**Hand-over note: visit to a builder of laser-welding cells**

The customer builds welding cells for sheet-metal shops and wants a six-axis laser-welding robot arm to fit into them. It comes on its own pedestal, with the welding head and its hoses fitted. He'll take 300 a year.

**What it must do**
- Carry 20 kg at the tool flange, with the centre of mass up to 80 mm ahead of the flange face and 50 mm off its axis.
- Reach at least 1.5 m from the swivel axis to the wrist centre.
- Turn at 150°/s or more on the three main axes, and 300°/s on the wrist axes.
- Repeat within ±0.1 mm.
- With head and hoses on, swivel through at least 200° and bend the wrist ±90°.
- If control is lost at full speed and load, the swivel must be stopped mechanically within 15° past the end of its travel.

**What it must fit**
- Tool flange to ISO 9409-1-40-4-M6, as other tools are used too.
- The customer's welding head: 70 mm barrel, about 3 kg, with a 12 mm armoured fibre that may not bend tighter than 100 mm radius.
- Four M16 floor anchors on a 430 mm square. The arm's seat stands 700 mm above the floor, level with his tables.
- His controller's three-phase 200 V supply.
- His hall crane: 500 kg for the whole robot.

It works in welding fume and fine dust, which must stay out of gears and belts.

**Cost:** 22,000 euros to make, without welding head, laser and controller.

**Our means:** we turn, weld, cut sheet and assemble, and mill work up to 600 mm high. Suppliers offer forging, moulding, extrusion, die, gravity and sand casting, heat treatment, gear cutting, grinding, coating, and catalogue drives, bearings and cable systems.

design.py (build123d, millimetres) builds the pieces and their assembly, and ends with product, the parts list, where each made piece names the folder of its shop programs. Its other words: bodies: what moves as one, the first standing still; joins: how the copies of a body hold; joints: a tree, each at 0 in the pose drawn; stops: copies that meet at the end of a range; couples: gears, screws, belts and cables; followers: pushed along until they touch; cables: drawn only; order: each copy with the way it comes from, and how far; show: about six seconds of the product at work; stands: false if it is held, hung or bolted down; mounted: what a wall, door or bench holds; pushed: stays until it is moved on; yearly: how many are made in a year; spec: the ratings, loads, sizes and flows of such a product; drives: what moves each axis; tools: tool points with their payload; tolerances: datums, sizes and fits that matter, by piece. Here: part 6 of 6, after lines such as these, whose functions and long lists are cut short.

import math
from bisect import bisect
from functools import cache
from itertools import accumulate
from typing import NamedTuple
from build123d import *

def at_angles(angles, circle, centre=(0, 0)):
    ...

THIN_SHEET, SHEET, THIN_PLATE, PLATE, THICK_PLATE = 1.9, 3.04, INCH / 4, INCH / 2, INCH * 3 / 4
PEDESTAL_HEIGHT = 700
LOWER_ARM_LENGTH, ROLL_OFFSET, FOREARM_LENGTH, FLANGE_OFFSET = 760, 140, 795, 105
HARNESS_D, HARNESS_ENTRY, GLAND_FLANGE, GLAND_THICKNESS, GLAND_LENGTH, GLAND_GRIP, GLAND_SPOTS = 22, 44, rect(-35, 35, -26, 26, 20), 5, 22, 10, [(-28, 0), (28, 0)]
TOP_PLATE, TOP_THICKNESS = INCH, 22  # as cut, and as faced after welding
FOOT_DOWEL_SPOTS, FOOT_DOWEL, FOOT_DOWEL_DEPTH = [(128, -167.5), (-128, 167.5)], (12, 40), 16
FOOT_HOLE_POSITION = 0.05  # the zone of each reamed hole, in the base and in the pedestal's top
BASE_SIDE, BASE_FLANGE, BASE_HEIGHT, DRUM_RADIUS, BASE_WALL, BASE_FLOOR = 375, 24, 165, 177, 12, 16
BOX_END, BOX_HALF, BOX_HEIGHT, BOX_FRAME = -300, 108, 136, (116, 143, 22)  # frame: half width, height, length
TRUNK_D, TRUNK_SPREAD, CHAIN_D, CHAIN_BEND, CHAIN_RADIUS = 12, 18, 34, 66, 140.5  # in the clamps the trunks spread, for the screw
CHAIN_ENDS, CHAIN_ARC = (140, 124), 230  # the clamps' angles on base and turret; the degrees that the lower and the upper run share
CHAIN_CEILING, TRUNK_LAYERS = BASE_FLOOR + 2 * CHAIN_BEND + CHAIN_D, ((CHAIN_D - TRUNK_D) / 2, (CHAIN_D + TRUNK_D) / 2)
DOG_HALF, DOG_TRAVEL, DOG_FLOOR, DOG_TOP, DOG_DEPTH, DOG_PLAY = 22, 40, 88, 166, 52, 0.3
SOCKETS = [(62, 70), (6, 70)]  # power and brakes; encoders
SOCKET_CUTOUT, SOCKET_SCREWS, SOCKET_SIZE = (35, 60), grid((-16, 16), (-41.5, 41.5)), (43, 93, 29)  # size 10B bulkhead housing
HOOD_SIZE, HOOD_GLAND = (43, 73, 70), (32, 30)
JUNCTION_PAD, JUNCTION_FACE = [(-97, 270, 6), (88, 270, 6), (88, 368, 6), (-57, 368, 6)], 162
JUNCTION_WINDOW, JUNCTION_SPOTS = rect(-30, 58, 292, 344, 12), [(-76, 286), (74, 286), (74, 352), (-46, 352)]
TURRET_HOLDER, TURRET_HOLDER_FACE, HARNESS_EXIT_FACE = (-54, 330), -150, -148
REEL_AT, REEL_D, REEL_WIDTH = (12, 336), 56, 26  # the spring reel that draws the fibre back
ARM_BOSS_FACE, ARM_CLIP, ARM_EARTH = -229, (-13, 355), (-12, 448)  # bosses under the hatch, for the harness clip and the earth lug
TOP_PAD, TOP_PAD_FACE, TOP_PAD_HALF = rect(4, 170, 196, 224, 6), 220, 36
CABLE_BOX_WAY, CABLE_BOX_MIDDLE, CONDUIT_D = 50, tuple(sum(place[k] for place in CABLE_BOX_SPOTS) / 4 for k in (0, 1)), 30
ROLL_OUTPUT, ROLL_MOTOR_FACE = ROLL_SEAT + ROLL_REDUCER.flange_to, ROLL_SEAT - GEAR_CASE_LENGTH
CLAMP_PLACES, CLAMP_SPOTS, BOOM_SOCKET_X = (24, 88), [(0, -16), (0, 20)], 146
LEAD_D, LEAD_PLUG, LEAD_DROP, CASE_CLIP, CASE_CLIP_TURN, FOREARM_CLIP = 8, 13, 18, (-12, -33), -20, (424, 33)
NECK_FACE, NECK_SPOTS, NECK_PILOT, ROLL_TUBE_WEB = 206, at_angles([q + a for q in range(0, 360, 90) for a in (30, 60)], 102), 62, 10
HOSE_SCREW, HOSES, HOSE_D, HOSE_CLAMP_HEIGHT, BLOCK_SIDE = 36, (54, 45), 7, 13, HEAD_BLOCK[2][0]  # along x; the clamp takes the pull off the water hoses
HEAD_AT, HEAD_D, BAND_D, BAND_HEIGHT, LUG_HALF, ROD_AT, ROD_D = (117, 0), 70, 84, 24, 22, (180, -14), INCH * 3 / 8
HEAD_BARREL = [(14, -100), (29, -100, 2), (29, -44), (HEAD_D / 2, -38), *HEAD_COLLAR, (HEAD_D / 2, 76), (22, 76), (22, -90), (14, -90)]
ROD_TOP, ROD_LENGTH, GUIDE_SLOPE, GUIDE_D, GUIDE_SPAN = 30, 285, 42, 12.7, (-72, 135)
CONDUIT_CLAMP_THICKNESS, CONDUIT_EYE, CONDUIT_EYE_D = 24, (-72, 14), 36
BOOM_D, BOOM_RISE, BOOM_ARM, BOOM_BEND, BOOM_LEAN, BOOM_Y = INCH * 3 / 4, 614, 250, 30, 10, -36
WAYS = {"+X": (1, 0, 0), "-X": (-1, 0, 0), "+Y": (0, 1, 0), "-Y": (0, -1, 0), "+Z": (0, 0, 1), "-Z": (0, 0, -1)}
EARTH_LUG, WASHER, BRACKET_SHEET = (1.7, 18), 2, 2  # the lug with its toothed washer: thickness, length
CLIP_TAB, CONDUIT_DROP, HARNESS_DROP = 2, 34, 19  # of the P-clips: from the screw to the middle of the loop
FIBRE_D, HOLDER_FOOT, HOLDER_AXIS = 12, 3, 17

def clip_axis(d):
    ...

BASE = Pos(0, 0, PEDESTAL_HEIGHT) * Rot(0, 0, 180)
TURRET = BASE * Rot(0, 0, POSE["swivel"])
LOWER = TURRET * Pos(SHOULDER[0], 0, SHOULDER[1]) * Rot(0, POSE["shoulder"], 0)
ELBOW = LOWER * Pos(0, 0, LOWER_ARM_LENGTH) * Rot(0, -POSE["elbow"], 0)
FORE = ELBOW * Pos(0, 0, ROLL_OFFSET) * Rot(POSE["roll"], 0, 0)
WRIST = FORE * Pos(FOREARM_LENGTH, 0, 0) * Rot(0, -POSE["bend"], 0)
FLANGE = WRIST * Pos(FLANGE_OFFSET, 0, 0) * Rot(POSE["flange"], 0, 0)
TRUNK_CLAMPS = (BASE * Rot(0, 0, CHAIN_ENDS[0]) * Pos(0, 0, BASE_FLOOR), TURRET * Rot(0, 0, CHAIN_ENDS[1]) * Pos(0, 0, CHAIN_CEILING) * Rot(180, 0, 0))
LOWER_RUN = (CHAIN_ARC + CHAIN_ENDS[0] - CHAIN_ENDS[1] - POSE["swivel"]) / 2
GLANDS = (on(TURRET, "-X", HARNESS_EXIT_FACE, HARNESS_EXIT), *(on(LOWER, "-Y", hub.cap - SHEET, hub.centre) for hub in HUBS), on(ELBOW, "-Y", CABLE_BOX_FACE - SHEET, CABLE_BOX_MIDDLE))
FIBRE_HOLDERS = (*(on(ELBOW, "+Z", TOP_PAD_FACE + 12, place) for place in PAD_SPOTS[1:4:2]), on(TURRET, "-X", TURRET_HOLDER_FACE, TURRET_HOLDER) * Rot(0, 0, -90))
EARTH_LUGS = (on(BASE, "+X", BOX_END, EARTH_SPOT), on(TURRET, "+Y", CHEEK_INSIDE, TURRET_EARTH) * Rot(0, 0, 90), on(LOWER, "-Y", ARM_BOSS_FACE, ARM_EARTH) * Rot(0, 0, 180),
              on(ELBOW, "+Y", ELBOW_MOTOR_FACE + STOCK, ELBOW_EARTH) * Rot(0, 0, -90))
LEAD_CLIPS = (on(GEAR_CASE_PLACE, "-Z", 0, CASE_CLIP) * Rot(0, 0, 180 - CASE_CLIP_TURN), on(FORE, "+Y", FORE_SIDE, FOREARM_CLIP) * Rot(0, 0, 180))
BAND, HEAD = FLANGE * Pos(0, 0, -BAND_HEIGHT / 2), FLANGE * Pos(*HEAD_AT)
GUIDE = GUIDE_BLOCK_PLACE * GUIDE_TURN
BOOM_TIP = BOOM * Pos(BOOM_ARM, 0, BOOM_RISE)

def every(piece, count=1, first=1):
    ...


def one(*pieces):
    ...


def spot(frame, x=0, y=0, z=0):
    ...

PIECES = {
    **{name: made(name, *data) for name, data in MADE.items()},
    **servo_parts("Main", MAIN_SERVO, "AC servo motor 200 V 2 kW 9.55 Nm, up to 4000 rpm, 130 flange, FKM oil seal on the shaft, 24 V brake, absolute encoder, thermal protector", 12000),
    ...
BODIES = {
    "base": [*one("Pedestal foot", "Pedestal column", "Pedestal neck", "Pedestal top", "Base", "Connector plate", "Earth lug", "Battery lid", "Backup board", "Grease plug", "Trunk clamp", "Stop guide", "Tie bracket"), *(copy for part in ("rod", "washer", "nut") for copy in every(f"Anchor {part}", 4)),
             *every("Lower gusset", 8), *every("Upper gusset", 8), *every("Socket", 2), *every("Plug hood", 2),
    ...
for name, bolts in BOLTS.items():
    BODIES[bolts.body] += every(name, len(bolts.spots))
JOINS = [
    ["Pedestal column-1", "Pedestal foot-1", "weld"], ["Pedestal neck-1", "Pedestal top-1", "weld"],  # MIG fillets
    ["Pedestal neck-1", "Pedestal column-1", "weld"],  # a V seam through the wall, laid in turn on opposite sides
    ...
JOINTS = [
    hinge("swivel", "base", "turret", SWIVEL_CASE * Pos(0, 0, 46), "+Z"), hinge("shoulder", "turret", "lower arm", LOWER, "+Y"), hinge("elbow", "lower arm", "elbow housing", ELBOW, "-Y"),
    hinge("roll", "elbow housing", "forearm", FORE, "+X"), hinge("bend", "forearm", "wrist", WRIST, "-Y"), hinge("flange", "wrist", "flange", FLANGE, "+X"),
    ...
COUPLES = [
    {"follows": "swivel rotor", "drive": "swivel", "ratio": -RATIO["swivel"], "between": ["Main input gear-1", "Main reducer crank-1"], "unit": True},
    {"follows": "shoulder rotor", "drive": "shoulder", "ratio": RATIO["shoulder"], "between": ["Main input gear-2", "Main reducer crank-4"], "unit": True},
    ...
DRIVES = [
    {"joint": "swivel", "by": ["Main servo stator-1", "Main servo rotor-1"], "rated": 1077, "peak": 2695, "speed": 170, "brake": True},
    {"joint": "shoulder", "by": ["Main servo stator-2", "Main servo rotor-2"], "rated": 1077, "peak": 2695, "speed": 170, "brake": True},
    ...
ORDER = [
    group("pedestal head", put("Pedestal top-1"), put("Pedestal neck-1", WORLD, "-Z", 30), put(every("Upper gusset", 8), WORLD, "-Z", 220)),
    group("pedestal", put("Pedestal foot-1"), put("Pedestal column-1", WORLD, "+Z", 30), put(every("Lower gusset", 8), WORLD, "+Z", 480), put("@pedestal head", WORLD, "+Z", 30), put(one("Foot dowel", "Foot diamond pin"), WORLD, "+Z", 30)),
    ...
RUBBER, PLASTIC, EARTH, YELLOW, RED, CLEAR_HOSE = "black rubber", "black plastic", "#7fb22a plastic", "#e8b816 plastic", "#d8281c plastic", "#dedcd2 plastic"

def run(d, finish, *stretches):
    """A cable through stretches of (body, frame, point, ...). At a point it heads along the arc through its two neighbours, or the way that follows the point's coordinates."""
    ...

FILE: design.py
def rolling_loop(side=0, layer=CHAIN_D / 2):
    """From the base's clamp along the floor, up in a half turn, and back over the shelf to the turret's clamp: the chain itself, or a trunk on its inner (-1) or outer (1) side."""
    low, high, upper_run = BASE_FLOOR + layer, CHAIN_CEILING - layer, CHAIN_ARC - LOWER_RUN
    bend, radius, (start, end) = (high - low) / 2, CHAIN_RADIUS + side * TRUNK_D / 2, CHAIN_ENDS
    clamped = [(CHAIN_RADIUS + side * TRUNK_SPREAD / 2, y, layer, "-Y") for y in (8, -8)]
    place = lambda angle, z, ahead, up=0: (*at_angles([angle], 2 * radius)[0], z, (*at_angles([angle - 90], 2 * ahead * radius / CHAIN_RADIUS)[0], up))
    half_turn = [place(start - LOWER_RUN - math.degrees(ahead / CHAIN_RADIUS), low + bend + up, -up, ahead) for ahead, up in at_angles(range(-90, 91, 20), 2 * bend)]
    return (("base", TRUNK_CLAMPS[0], *(clamped if side else clamped[1:])), ("base", BASE, *(place(start - LOWER_RUN * k / 3, low, 1) for k in (1, 2))), ("chain shelf", BASE, *half_turn),
            ("turret", TURRET, *(place(end - upper_run * k / 5, high, -1) for k in (4, 3, 2, 1))), ("turret", TRUNK_CLAMPS[1], *(clamped if side else clamped[:1])))


def gland_way(body, place, inwards=False):
    return body, place, *[(0, 0, z, "-Z" if inwards else "+Z") for z in (GLAND_LENGTH - GLAND_GRIP, GLAND_LENGTH)][::-1 if inwards else 1]


def holder_way(body, place):
    return body, place, (11, 0, HOLDER_AXIS, "-X"), (-11, 0, HOLDER_AXIS, "-X")


def clip_way(body, place, side, way):
    """One of the two wrist leads, side by side in a clip."""
    return body, place, *[(x * sum(WAYS[way]), side * LEAD_D / 2 - LEAD_DROP, clip_axis(2 * LEAD_D), way) for x in (-7, 7)]


def guide_way(side):
    """A wrist lead below (-1) or above (1) the roll axis, through the cable guide and the roll tube into the forearm's neck."""
    offset = side * (LEAD_D / 2 + 1)
    return ("elbow housing", ELBOW, (ROLL_MOTOR_FACE, 0, ROLL_OFFSET + offset, "+X")), ("forearm", FORE, *((x, 0, offset, "+X") for x in (ROLL_OUTPUT + ROLL_TUBE_WEB, 260)))


def hose_start(*offset):
    """Where a hose leaves the conduit's end."""
    return (*(Vector(CONDUIT_END) + offset), CONDUIT_END_WAY)


def lug_way(body, place):
    return body, place, (0, EARTH_LUG[1], 3, "-Y")


def strap(body, frame, at, way, d, finish=PLASTIC):
    """A tie or ring round a cable of diameter d."""
    return run(3, finish, (body, frame * Plane(at, z_dir=way).location, *((*spot, 0) for spot in at_angles(range(0, 361, 30), d + 3))))


# Supply, from the controller through the two plugs at the base (the controller has the drivers, the brake relays and the stop circuit, which cuts the drives):
#   motors: 200 V three-phase from six drivers; swivel and shoulder 11 A (32 A peak) on 2.5 mm2, elbow 6 A (17 A) on 1.5 mm2, roll, bend and flange 2.6 A (7 A) on 0.5 mm2
#   earth: a core to each motor's case, and a wire each to a screw of its own on the connector plate, turret, lower arm and elbow housing; fuses and earth-leakage breaker are in the controller
#   brakes: 24 V, 3 A in all, a pair of 0.25 mm2 to each motor, with the motor's cores
#   encoders: 5 V, 1.2 A in all, a serial pair and a battery pair each, in the encoder plug; the battery line carries only the backup board's 3.6 V cell, so that the encoders can warn of a weak one
# The four 12 mm trunks have no jacket. Each is a braided sleeve, in which fine-stranded ETFE robot cores and spiral-screened leads for torsion lie loose in grease, none thicker than 4 mm:
#   swivel, and shoulder: 4 x 2.5 mm2 and the brake's pair each; arm: 3 x 1.5, 9 x 0.5, four brake pairs and a 2.5 mm2 earth; encoders: 18 pairs of 0.14 mm2
# Behind the junction cover the encoder trunk parts into the leads of swivel and shoulder, and four that go on with the arm's trunk in a 22 mm sleeve: the harness.
# Behind the cable box lid that parts into the elbow's two leads and one hybrid robot cable for each wrist motor. Both partings are keyed plugs, sealed to IP67 like the motors' in the turret, and drawn as the points where the cables meet
PLUGS, HARNESS_END = (14, 118, 318), (CABLE_BOX_MIDDLE[0], -112, CABLE_BOX_MIDDLE[1])
HOOD_END, INSERT_END = BOX_END - THIN_PLATE - SOCKET_SIZE[2] - HOOD_SIZE[2] - HOOD_GLAND[1], BOX_END - THIN_PLATE + 12
CLIP_WAY = [(ARM_CLIP[0] + HARNESS_DROP, ARM_BOSS_FACE - clip_axis(HARNESS_D), ARM_CLIP[1] + along, "+Z") for along in (-7, 7)]
CONDUIT_WAY = [(JUNCTION_SPOTS[0][0] + along, JUNCTION_FACE + THIN_SHEET + clip_axis(CONDUIT_D), JUNCTION_SPOTS[0][1] - CONDUIT_DROP, "+X") for along in (-7, 7)]
EYE_WAY = [(x + along, CONDUIT_EYE[0], TOP_PAD_FACE + CONDUIT_EYE[1], "+X") for x, along in zip(CLAMP_PLACES, (-CONDUIT_CLAMP_THICKNESS / 2, CONDUIT_CLAMP_THICKNESS / 2))]
HOSE_WAYS = [[(x, BLOCK_SIDE + HOSE_CLAMP_HEIGHT / 2, along, "+Z") for along in (-6, 6)] for x in HOSES]
CONDUIT_END, CONDUIT_END_WAY, TETHER_LEVEL = (-55, 120, -131), (3, 0, -4), -80
COUPLINGS = [((102, 85, -144), (102, 57, -134)), ((72, 145, -212), (95, 124, -220))]
SLEEVE_WAY, FIBRE_COLLAR, FIBRE_GRIP, LANYARD_LEVEL = [(-69, 0, 245), (-131, -41, 220), (-178, -86, 156), (-194, -114, 60), (-167, -128, -65)], (-47, -123, 571), 408, 143
FLOOR_BIGHT, BIGHT_RADIUS, BIGHT_ENDS = BASE * Rot(0, 0, -65) * Pos(0, 0, FIBRE_D / 2 - PEDESTAL_HEIGHT), 130, (700, 1500)
WRIST_PLUGS = [((459, 26, 0, "+X"), (467, 32, 0)), ((506, -26, 0, "-X"), (498, -20, 0))]  # angled: the socket, and where the lead leaves
(INNER, OUTER), (NEAR, FAR) = (-1, 1), TRUNK_LAYERS
CABLES = [
    # Supply leads
    run(22, RUBBER, ("base", BASE, (HOOD_END, *SOCKETS[0], "-X"), (-490, 62, 53), (-548, 62, -22), (-605, 62, -290), (-695, 62, -540), (-880, 62, -680), (-1080, 62, 11 - PEDESTAL_HEIGHT))),
    run(18, RUBBER, ("base", BASE, (HOOD_END, *SOCKETS[1], "-X"), (-489, 6, 53), (-558, 6, -43), (-654, 6, -367), (-783, 6, -613), (-930, 6, -680), (-1080, 6, 9 - PEDESTAL_HEIGHT))),
    # The energy chain, with the trunks for encoders, arm, swivel and shoulder; the backup lead
    run(CHAIN_D, PLASTIC, *rolling_loop()),
    run(TRUNK_D, RUBBER, ("base", BASE, (INSERT_END, *SOCKETS[1], "+X"), (-235, 10, 57), (-184, 23, 40), (-140, 46, 29)), *rolling_loop(INNER, NEAR),
        ("turret", TURRET, (-102, 89, 181), (-111, 80, 199), (-110, 77, 229), (-91, 89, 261), (-49, 113, 282), PLUGS)),
    run(TRUNK_D, RUBBER, ("base", BASE, (INSERT_END, 68, 52, "+X"), (-243, 63, 46), (-196, 58, 36), (-153, 66, 28)), *rolling_loop(OUTER, NEAR),
        ("turret", TURRET, (-113, 98, 183), (-121, 86, 211), (-114, 89, 244), (-88, 108, 272), (-43, 129, 288), PLUGS)),
    run(TRUNK_D, RUBBER, ("base", BASE, (INSERT_END, 56, 68, "+X"), (-241, 51, 64), (-191, 45, 54), (-144, 52, 44)), *rolling_loop(INNER, FAR),
        ("turret", TURRET, (-105, 81, 171), (-116, 65, 216), (-108, 67, 249), (-98, 76, 287), (-85, 72, 337), (-51, 39, 364, (1, -1, 0)))),
    run(TRUNK_D, RUBBER, ("base", BASE, (INSERT_END, 68, 80, "+X"), (-242, 63, 71), (-196, 59, 56), (-153, 66, 44)), *rolling_loop(OUTER, FAR),
        ("turret", TURRET, (-118, 89, 174), (-126, 74, 216), (-117, 81, 260), (-92, 93, 302), (-56, 107, 344), (-23, 125, 392), (1, 142, 441), (30, 155, 480), (72, 161, 496, "+X"))),
    run(4, RUBBER, ("base", BASE, (-282, -36, 77, "+X"), (-221, -44, 80), (-203, -25, 84), (-221, -6, 86), (INSERT_END, -3, 86, "-X"))),
    # The encoder leads of swivel and shoulder
    run(5, RUBBER, ("turret", TURRET, PLUGS, (-20, 114, 346), (-52, 90, 364), (-53, 74, 365), (-39, 51, 364, (1, -1, 0)))),
    run(5, RUBBER, ("turret", TURRET, PLUGS, (34, 121, 365), (36, 132, 430), (41, 151, 497), (57, 159, 511), (72, 161, 514, "+X"))),
    # The harness enters and leaves the lower arm on the two axes, so that their travel only twists its two loops: 900 mm at the shoulder by 147 degrees a metre each way,
    # and 840 mm at the elbow by 167, where its cores are rated for 180. Both loops cross the arm's plane where the arm never comes
    run(HARNESS_D, RUBBER, ("turret", TURRET, PLUGS, (-20, 90, 289), (-56, 56, 269), (-96, 28, 263)), gland_way("turret", GLANDS[0]),
        ("turret", TURRET, (-290, -101, 259), (-242, -201, 259), (-176, -248, 266), (-118, -287, 278), (-62, -326, 298), (-4, -369, 332), (66, -403, 405)), gland_way("lower arm", GLANDS[1], True),
        ("lower arm", LOWER, (-3, -197, 40), (-11, -185, 93), (-17, -199, 139), (-17, -237, 197), *CLIP_WAY, (-3, -268, 500), (-13, -207, 628), (-12, -197, 642), (-9, -183, 671), (-5, -181, 704), (-1, -205, 745)),
        gland_way("lower arm", GLANDS[2]),
        ("elbow housing", ELBOW, (-29, -407, -24), (-16, -451, -91), (14, -444, -144), (45, -410, -169), (70, -373, -166), (91, -344, -143), (110, -327, -104), (131, -326, -51), (155, -325, 37)),
        gland_way("elbow housing", GLANDS[3], True), ("elbow housing", ELBOW, HARNESS_END)),
    # Elbow motor and roll motor
    run(LEAD_D, RUBBER, ("elbow housing", ELBOW, HARNESS_END, (143, -66, 131), (144, -33, 100), (137, -11, 65), (117, 6, 36), (89, 19, 21), (71, 37, 1), (64, 59, -27), (43, 79, -57), (-1, 86, -73), (-53, 90, -44), (-68, 121, -11), (-68, 142, -6), (-68, 160, -7, "+Y"))),
    run(5, RUBBER, ("elbow housing", ELBOW, HARNESS_END, (149, -69, 128), (152, -31, 100), (141, -5, 65), (118, 14, 35), (89, 28, 19), (68, 45, 2), (58, 60, -23), (40, 70, -53), (-1, 74, -67), (-55, 80, -41), (-69, 112, -6), (-68, 140, 5), (-68, 160, 7, "+Y"))),
    run(LEAD_D, RUBBER, ("elbow housing", ELBOW, HARNESS_END, (136, -66, 124), (132, -30, 87), (118, -3, 48), (84, 16, 32), (56, 28, 43), (29, 40, 57), (-9, 42, 57), (-46, 29, 62), (-64, 10, 84), (-79, -10, 100), (-98, -18, 116), (-116, -8, 133), (-123, 16, 140, "+Y"))),
    # Bend and flange motor. Between the two clips the roll's whole travel twists 730 mm of lead by 275 degrees a metre each way, where it is rated for 360
    run(LEAD_D, RUBBER, ("elbow housing", ELBOW, HARNESS_END, (127, -67, 126), (122, -27, 94), (118, 2, 55), (88, 21, 37), (56, 40, 44), (26, 63, 57), (-14, 68, 55), (-41, 49, 63), (-48, 21, 76)),
        clip_way("elbow housing", LEAD_CLIPS[0], -1, "+X"), ("elbow housing", ELBOW, (-75, -57, 119), (-109, -55, 139), (-123, -27, 150), (-107, 2, 148), (-77, 10, 141)), *guide_way(-1),
        ("forearm", FORE, (322, -14, -10), (365, 15, -9), (382, 49, 1)), clip_way("forearm", LEAD_CLIPS[1], -1, "-X"), ("forearm", FORE, (457, 58, 5), (*WRIST_PLUGS[0][1], "-Y"))),
    run(LEAD_D, RUBBER, ("elbow housing", ELBOW, HARNESS_END, (133, -65, 133), (131, -26, 95), (124, 8, 51), (89, 25, 29), (57, 47, 39), (30, 72, 56), (-14, 77, 55), (-47, 55, 66), (-51, 23, 85)),
        clip_way("elbow housing", LEAD_CLIPS[0], 1, "+X"), ("elbow housing", ELBOW, (-65, -55, 125), (-103, -59, 145), (-121, -33, 158), (-107, 0, 159), (-77, 9, 152)), *guide_way(1),
        ("forearm", FORE, (309, -8, 0), (351, 5, -2), (373, 36, 5)), clip_way("forearm", LEAD_CLIPS[1], 1, "-X"), ("forearm", FORE, (465, 52, 13), (488, 22, 4), (*WRIST_PLUGS[1][1], "-Y"))),
    *(run(LEAD_PLUG, PLASTIC, ("forearm", FORE, socket, (*lead, "+Y"))) for socket, lead in WRIST_PLUGS),
    # The earth wires of base, turret, lower arm and elbow housing; the lower arm's leaves the harness's sleeve at its clip
    run(3.5, EARTH, ("base", BASE, (INSERT_END, 56, 92, "+X"), (-277, 58, 94), (-264, 50, 110), (-282, 33, 117), (-295, 31, 104)), lug_way("base", EARTH_LUGS[0])),
    run(3.5, EARTH, ("turret", TURRET, PLUGS, (55, 100, 345), (88, 50, 395), (97, 5, 419), (109, -16, 424)), lug_way("turret", EARTH_LUGS[1])),
    run(3.5, EARTH, ("lower arm", LOWER, (ARM_CLIP[0] + HARNESS_DROP - (HARNESS_D - 3.5) / 2, *CLIP_WAY[1][1:])), lug_way("lower arm", EARTH_LUGS[2])),
    run(3.5, EARTH, ("elbow housing", ELBOW, HARNESS_END, (146, -65, 122), (146, -34, 88), (133, -14, 56), (110, 2, 34), (84, 10, 14), (69, 6, -17), (58, -3, -48), (41, -7, -65)), lug_way("elbow housing", EARTH_LUGS[3])),
    # Dress pack: the conduit, with the cooling water's two hoses and those for gas and air. It slides in its loose ties, so that the wrist draws it from the bow under the boom and the balancer takes it back
    run(CONDUIT_D, RUBBER, ("base", BASE, (-760, -60, 15 - PEDESTAL_HEIGHT), (-560, -130, -676), (-400, -175, -610), (-320, -190, -481), (-270, -200, -260), (-250, -204, -35), (-248, -206, 143)),
        ("turret", TURRET, (-181, 178, 237), *CONDUIT_WAY, (28, 193, 259), (106, 218, 261), (189, 240, 224), (246, 250, 150), (310, 234, 70), (386, 203, 45), (473, 159, 86), (500, 120, 200), (453, 100, 299), (362, 90, 400), (282, 66, 533)),
        ("lower arm", LOWER, (-49, 15, 164), (-92, -30, 275), (-92, -75, 409), (-88, -115, 562)),
        ("elbow housing", ELBOW, (-136, -118, -50), (-168, -108, 103), (-107, -84, 206), *EYE_WAY, (190, -85, 266), (233, -102, 338), (242, -116, 424), (256, -102, 521), (297, -63, 580), (365, -11, 592), (443, 37, 534)),
        ("forearm", FORE, (496, 60, 270), (553, 105, 153), (638, 125, 56), (764, 130, -14)), ("wrist", WRIST, (15, 126, -84)), ("flange", FLANGE, hose_start(0, 0, 0))),
    # A steel tether from a band on the head's barrel takes the conduit's end along. It is taut before any hose is, so that no coupling is pulled
    strap("flange", FLANGE, (*HEAD_AT, TETHER_LEVEL), (0, 0, 1), 2 * HEAD_BARREL[1][0], "blackened steel"), strap("flange", FLANGE, (-61, 120, -123), CONDUIT_END_WAY, CONDUIT_D),
    run(1.5, "steel", ("flange", FLANGE, (-51, 109, -116), (91, 16, TETHER_LEVEL))),
    # Water to the collimator, and on to the fibre's socket
    run(HOSE_D, RUBBER, ("flange", FLANGE, hose_start(3, 4, 3), (19, 137, -141), (82, 132, -111), (81, 78, -65), *HOSE_WAYS[0], (60, 42, 76), (72, 12, 106))),
    run(HOSE_D, RUBBER, ("flange", FLANGE, hose_start(3, -4, 3), (17, 129, -142), (78, 125, -113), (74, 71, -67), *HOSE_WAYS[1], (48, 50, 90), (72, 12, 116))),
    run(5, CLEAR_HOSE, ("flange", FLANGE, (105, 3, 255), (74, 6, 282), (40, 8, 280), (26, 8, 240), (40, 8, 180), (65, 6, 118))),
    run(5, CLEAR_HOSE, ("flange", FLANGE, (105, -3, 295), (62, -4, 304), (22, -2, 275), (14, -4, 200), (65, -6, 114))),
    # Gas and air to the nozzle, each through a push-in coupling; the air comes from a coupling beside the column, and a spare hose ends at the cable box
    run(6, RED, ("flange", FLANGE, hose_start(-3, -4, -3), (15, 117, -150), (69, 119, -154), (*COUPLINGS[0][0], (0, -3, 1)))),
    run(6, RED, ("flange", FLANGE, hose_start(-3, 4, -3), (-9, 136, -172), (36, 154, -196), (*COUPLINGS[1][0], (3, -2, -1)))),
    *(run(11, PLASTIC, ("flange", FLANGE, *ends)) for ends in COUPLINGS),
    run(5, CLEAR_HOSE, ("flange", FLANGE, COUPLINGS[0][1], (101, 30, -128), (100, 4, -127))),
    run(5, RUBBER, ("flange", FLANGE, COUPLINGS[1][1], (103, 70, -213), (101, 6, -186))),
    run(8, RED, ("base", BASE, (-308, -190, -446), (-250, -180, -473), (-197, -180, -465), (-123, -180, -426))),
    run(18, PLASTIC, ("base", BASE, (-123, -180, -426), (-88, -180, -412))),
    run(8, YELLOW, ("elbow housing", ELBOW, (180, -125, 172), (222, -122, 218), (262, -120, 258), (271, -116, 296), (250, -102, 335))),
    # The armoured laser fibre slides in three holders and bends at R 100 or more. The axes draw it from a bight on the floor, which holds 2 m to spare.
    run(FIBRE_D, YELLOW, ("flange", FLANGE, (*HEAD_AT, 404, "+Z"), (95, 2, 476)), ("forearm", FORE, (453, 5, 423)), ("elbow housing", ELBOW, (370, 11, 496), (286, 19, 396), (202, 21, 288)),
        holder_way("elbow housing", FIBRE_HOLDERS[1]), holder_way("elbow housing", FIBRE_HOLDERS[0]), ("elbow housing", ELBOW, *SLEEVE_WAY),
        ("lower arm", LOWER, (-126, -134, 556), (-104, -139, 385), (-113, -153, 223), (-146, -153, 61)), ("turret", TURRET, FIBRE_COLLAR, (-135, -82, 476)), holder_way("turret", FIBRE_HOLDERS[2]),
        ("turret", TURRET, (-200, -70, 211), (-260, -103, 137)), ("base", BASE, (70, -393, 6), (163, -370, -265), (262, -381, -537)),
        ("base", FLOOR_BIGHT, *((x, BIGHT_RADIUS, 0, "+X") for x in BIGHT_ENDS), *((*place, 0) for place in at_angles(range(60, -61, -30), 2 * BIGHT_RADIUS, (BIGHT_ENDS[1], 0))),
         *((x, -BIGHT_RADIUS, 0, "-X") for x in BIGHT_ENDS[::-1]))),
    # The spring reel's cord draws the fibre back by a collar, so that none hangs loose by the wrist. Round the elbow it runs in a sleeve of links that stop at R 120
    run(1.5, "steel", ("turret", TURRET, (HARNESS_EXIT_FACE - 16, REEL_AT[0], REEL_AT[1] + REEL_D / 2), FIBRE_COLLAR)), strap("turret", TURRET, FIBRE_COLLAR, (8, -3, 5), FIBRE_D),
    run(FIBRE_D + 4, PLASTIC, ("elbow housing", FIBRE_HOLDERS[0], (-12, 0, HOLDER_AXIS, "-X")), ("elbow housing", ELBOW, *SLEEVE_WAY)),
    # A grip on the fibre's armour and a lanyard to the collimator take the pull off the optical plug
    strap("flange", FLANGE, (*HEAD_AT, FIBRE_GRIP), (0, 0, 1), FIBRE_D, "steel"), strap("flange", FLANGE, (*HEAD_AT, LANYARD_LEVEL), (0, 0, 1), HEAD_D, "blackened steel"),
    run(1.5, "steel", ("flange", HEAD * Rot(0, 0, 225), (FIBRE_D / 2 + 2, 0, FIBRE_GRIP), (43, 0, 168), (45, 0, 148), (HEAD_D / 2 + 2, 0, LANYARD_LEVEL))),
    # The filler wire's liner
    run(6, RUBBER, ("flange", GUIDE, (0, 0, GUIDE_SPAN[1], "+Z")), ("flange", FLANGE, (362, -36, 30), (264, -60, 203), (70, -60, 383)),
        ("elbow housing", ELBOW, (427, -70, 458), (312, -94, 406), (250, -122, 322), (196, -116, 252), (100, -104, 244), (0, -104, 244), (-124, -116, 215), (-190, -130, 99), (-155, -135, -62)),
        ("lower arm", LOWER, (-112, -105, 562), (-118, -72, 400), (-120, -50, 252), (-100, 5, 140)), ("turret", TURRET, (250, 200, 540), (90, 225, 385)),
        ("base", BASE, (-305, 135, 232), (-368, 128, 21), (-413, 118, -49), (-472, 100, -153), (-562, 92, -246), (-655, 88, -320), (-745, 86, -540), (-900, 86, -680), (-1080, 86, 3 - PEDESTAL_HEIGHT))),
    # The balancer's cord with its ring round the conduit; the conduit's loose ties to the boom and round the fork's cheek; the angled plugs of the elbow's motor, and the plugs of the shoulder's
    run(2, "steel", ("elbow housing", ELBOW, (424, BOOM_Y, 566), (388, -11, 576))),
    strap("elbow housing", ELBOW, (384, 2, 585), (6, 4, -3), CONDUIT_D, "steel"),
    *(run(3, PLASTIC, ("elbow housing", ELBOW, *ends)) for ends in (((203, BOOM_Y - 8, 526), (248, -89, 525)), ((208, BOOM_Y - 8, 554), (260, -78, 553)))),
    run(3, PLASTIC, ("forearm", FORE, *((700, *place) for place in ((43, 0), (43, 50), (55, 62), (84, 59), (138, 34), (151, 15), (143, -3), (97, -49), (82, -60), (55, -62), (43, -50), (43, 0))))),
    *(run(13, PLASTIC, ("elbow housing", ELBOW, (-49, 166, z), (-78, 166, z))) for z in (-7, 7)),
    *(run(17, PLASTIC, ("turret", TURRET, (86, 161, z), (72, 161, z))) for z in (496, 514)),
]

product = {
    "name": "Six-axis laser-welding robot, 20 kg, on its pedestal",
    "yearly": 300,
    "pieces": PIECES,
    "bodies": BODIES,
    "joins": JOINS,
    "joints": JOINTS,
    "stops": [{"joint": "stop dog", "at": end, "between": ["Stop dog-1", buffer]} for end, buffer in zip((-DOG_TRAVEL, DOG_TRAVEL), every("Stop buffer", 2))],
    "followers": [{"joint": "stop dog", "between": one("Stop dog", "Stop striker"), "pushed": True}],
    "couples": COUPLES,
    "drives": DRIVES,
    "tools": [{"on": "Tool flange-1", "at": spot(FLANGE, 70), "payload_kg": 20}],
    "cables": CABLES,
    "order": ORDER,
    "tolerances": {piece: {"features": [{"at": [*place, thickness / 2], "size": "H7", "position": FOOT_HOLE_POSITION} for place in FOOT_DOWEL_SPOTS]} for piece, thickness in (("Pedestal top", TOP_THICKNESS), ("Base", BASE_FLANGE))},
    "show": [
        {"move": {"shoulder": -22, "elbow": 12, "bend": -34, "swivel": -95}, "seconds": 1.3},
        {"move": {"shoulder": 4, "elbow": 6, "bend": -2}, "seconds": 0.8},
        {"move": {"swivel": -70, "shoulder": 8, "elbow": 16, "bend": -8, "roll": 18, "flange": -20}, "seconds": 1.2, "steady": True},
        {"move": {"swivel": 90, "shoulder": -28, "elbow": 22, "bend": -50, "roll": 0, "flange": 0}, "seconds": 1.8},
        {"move": {"swivel": 0, "shoulder": 0, "elbow": 0, "bend": 0}, "seconds": 1.2},
    ],
    "stands": False,
    "mounted": ["Pedestal foot-1", *every("Anchor rod", 4)],
    "spec": {"grams": 413000, "volts": 200, "mates": [["Tool flange-1", "PCD 40"]],
             "loads": [{"on": "Tool flange-1", "newtons": 200, "way": [0, 0, -1]}, {"on": "Boom-1", "newtons": 45, "way": [0, 0, -1], "at": spot(BOOM_TIP)}]},
}
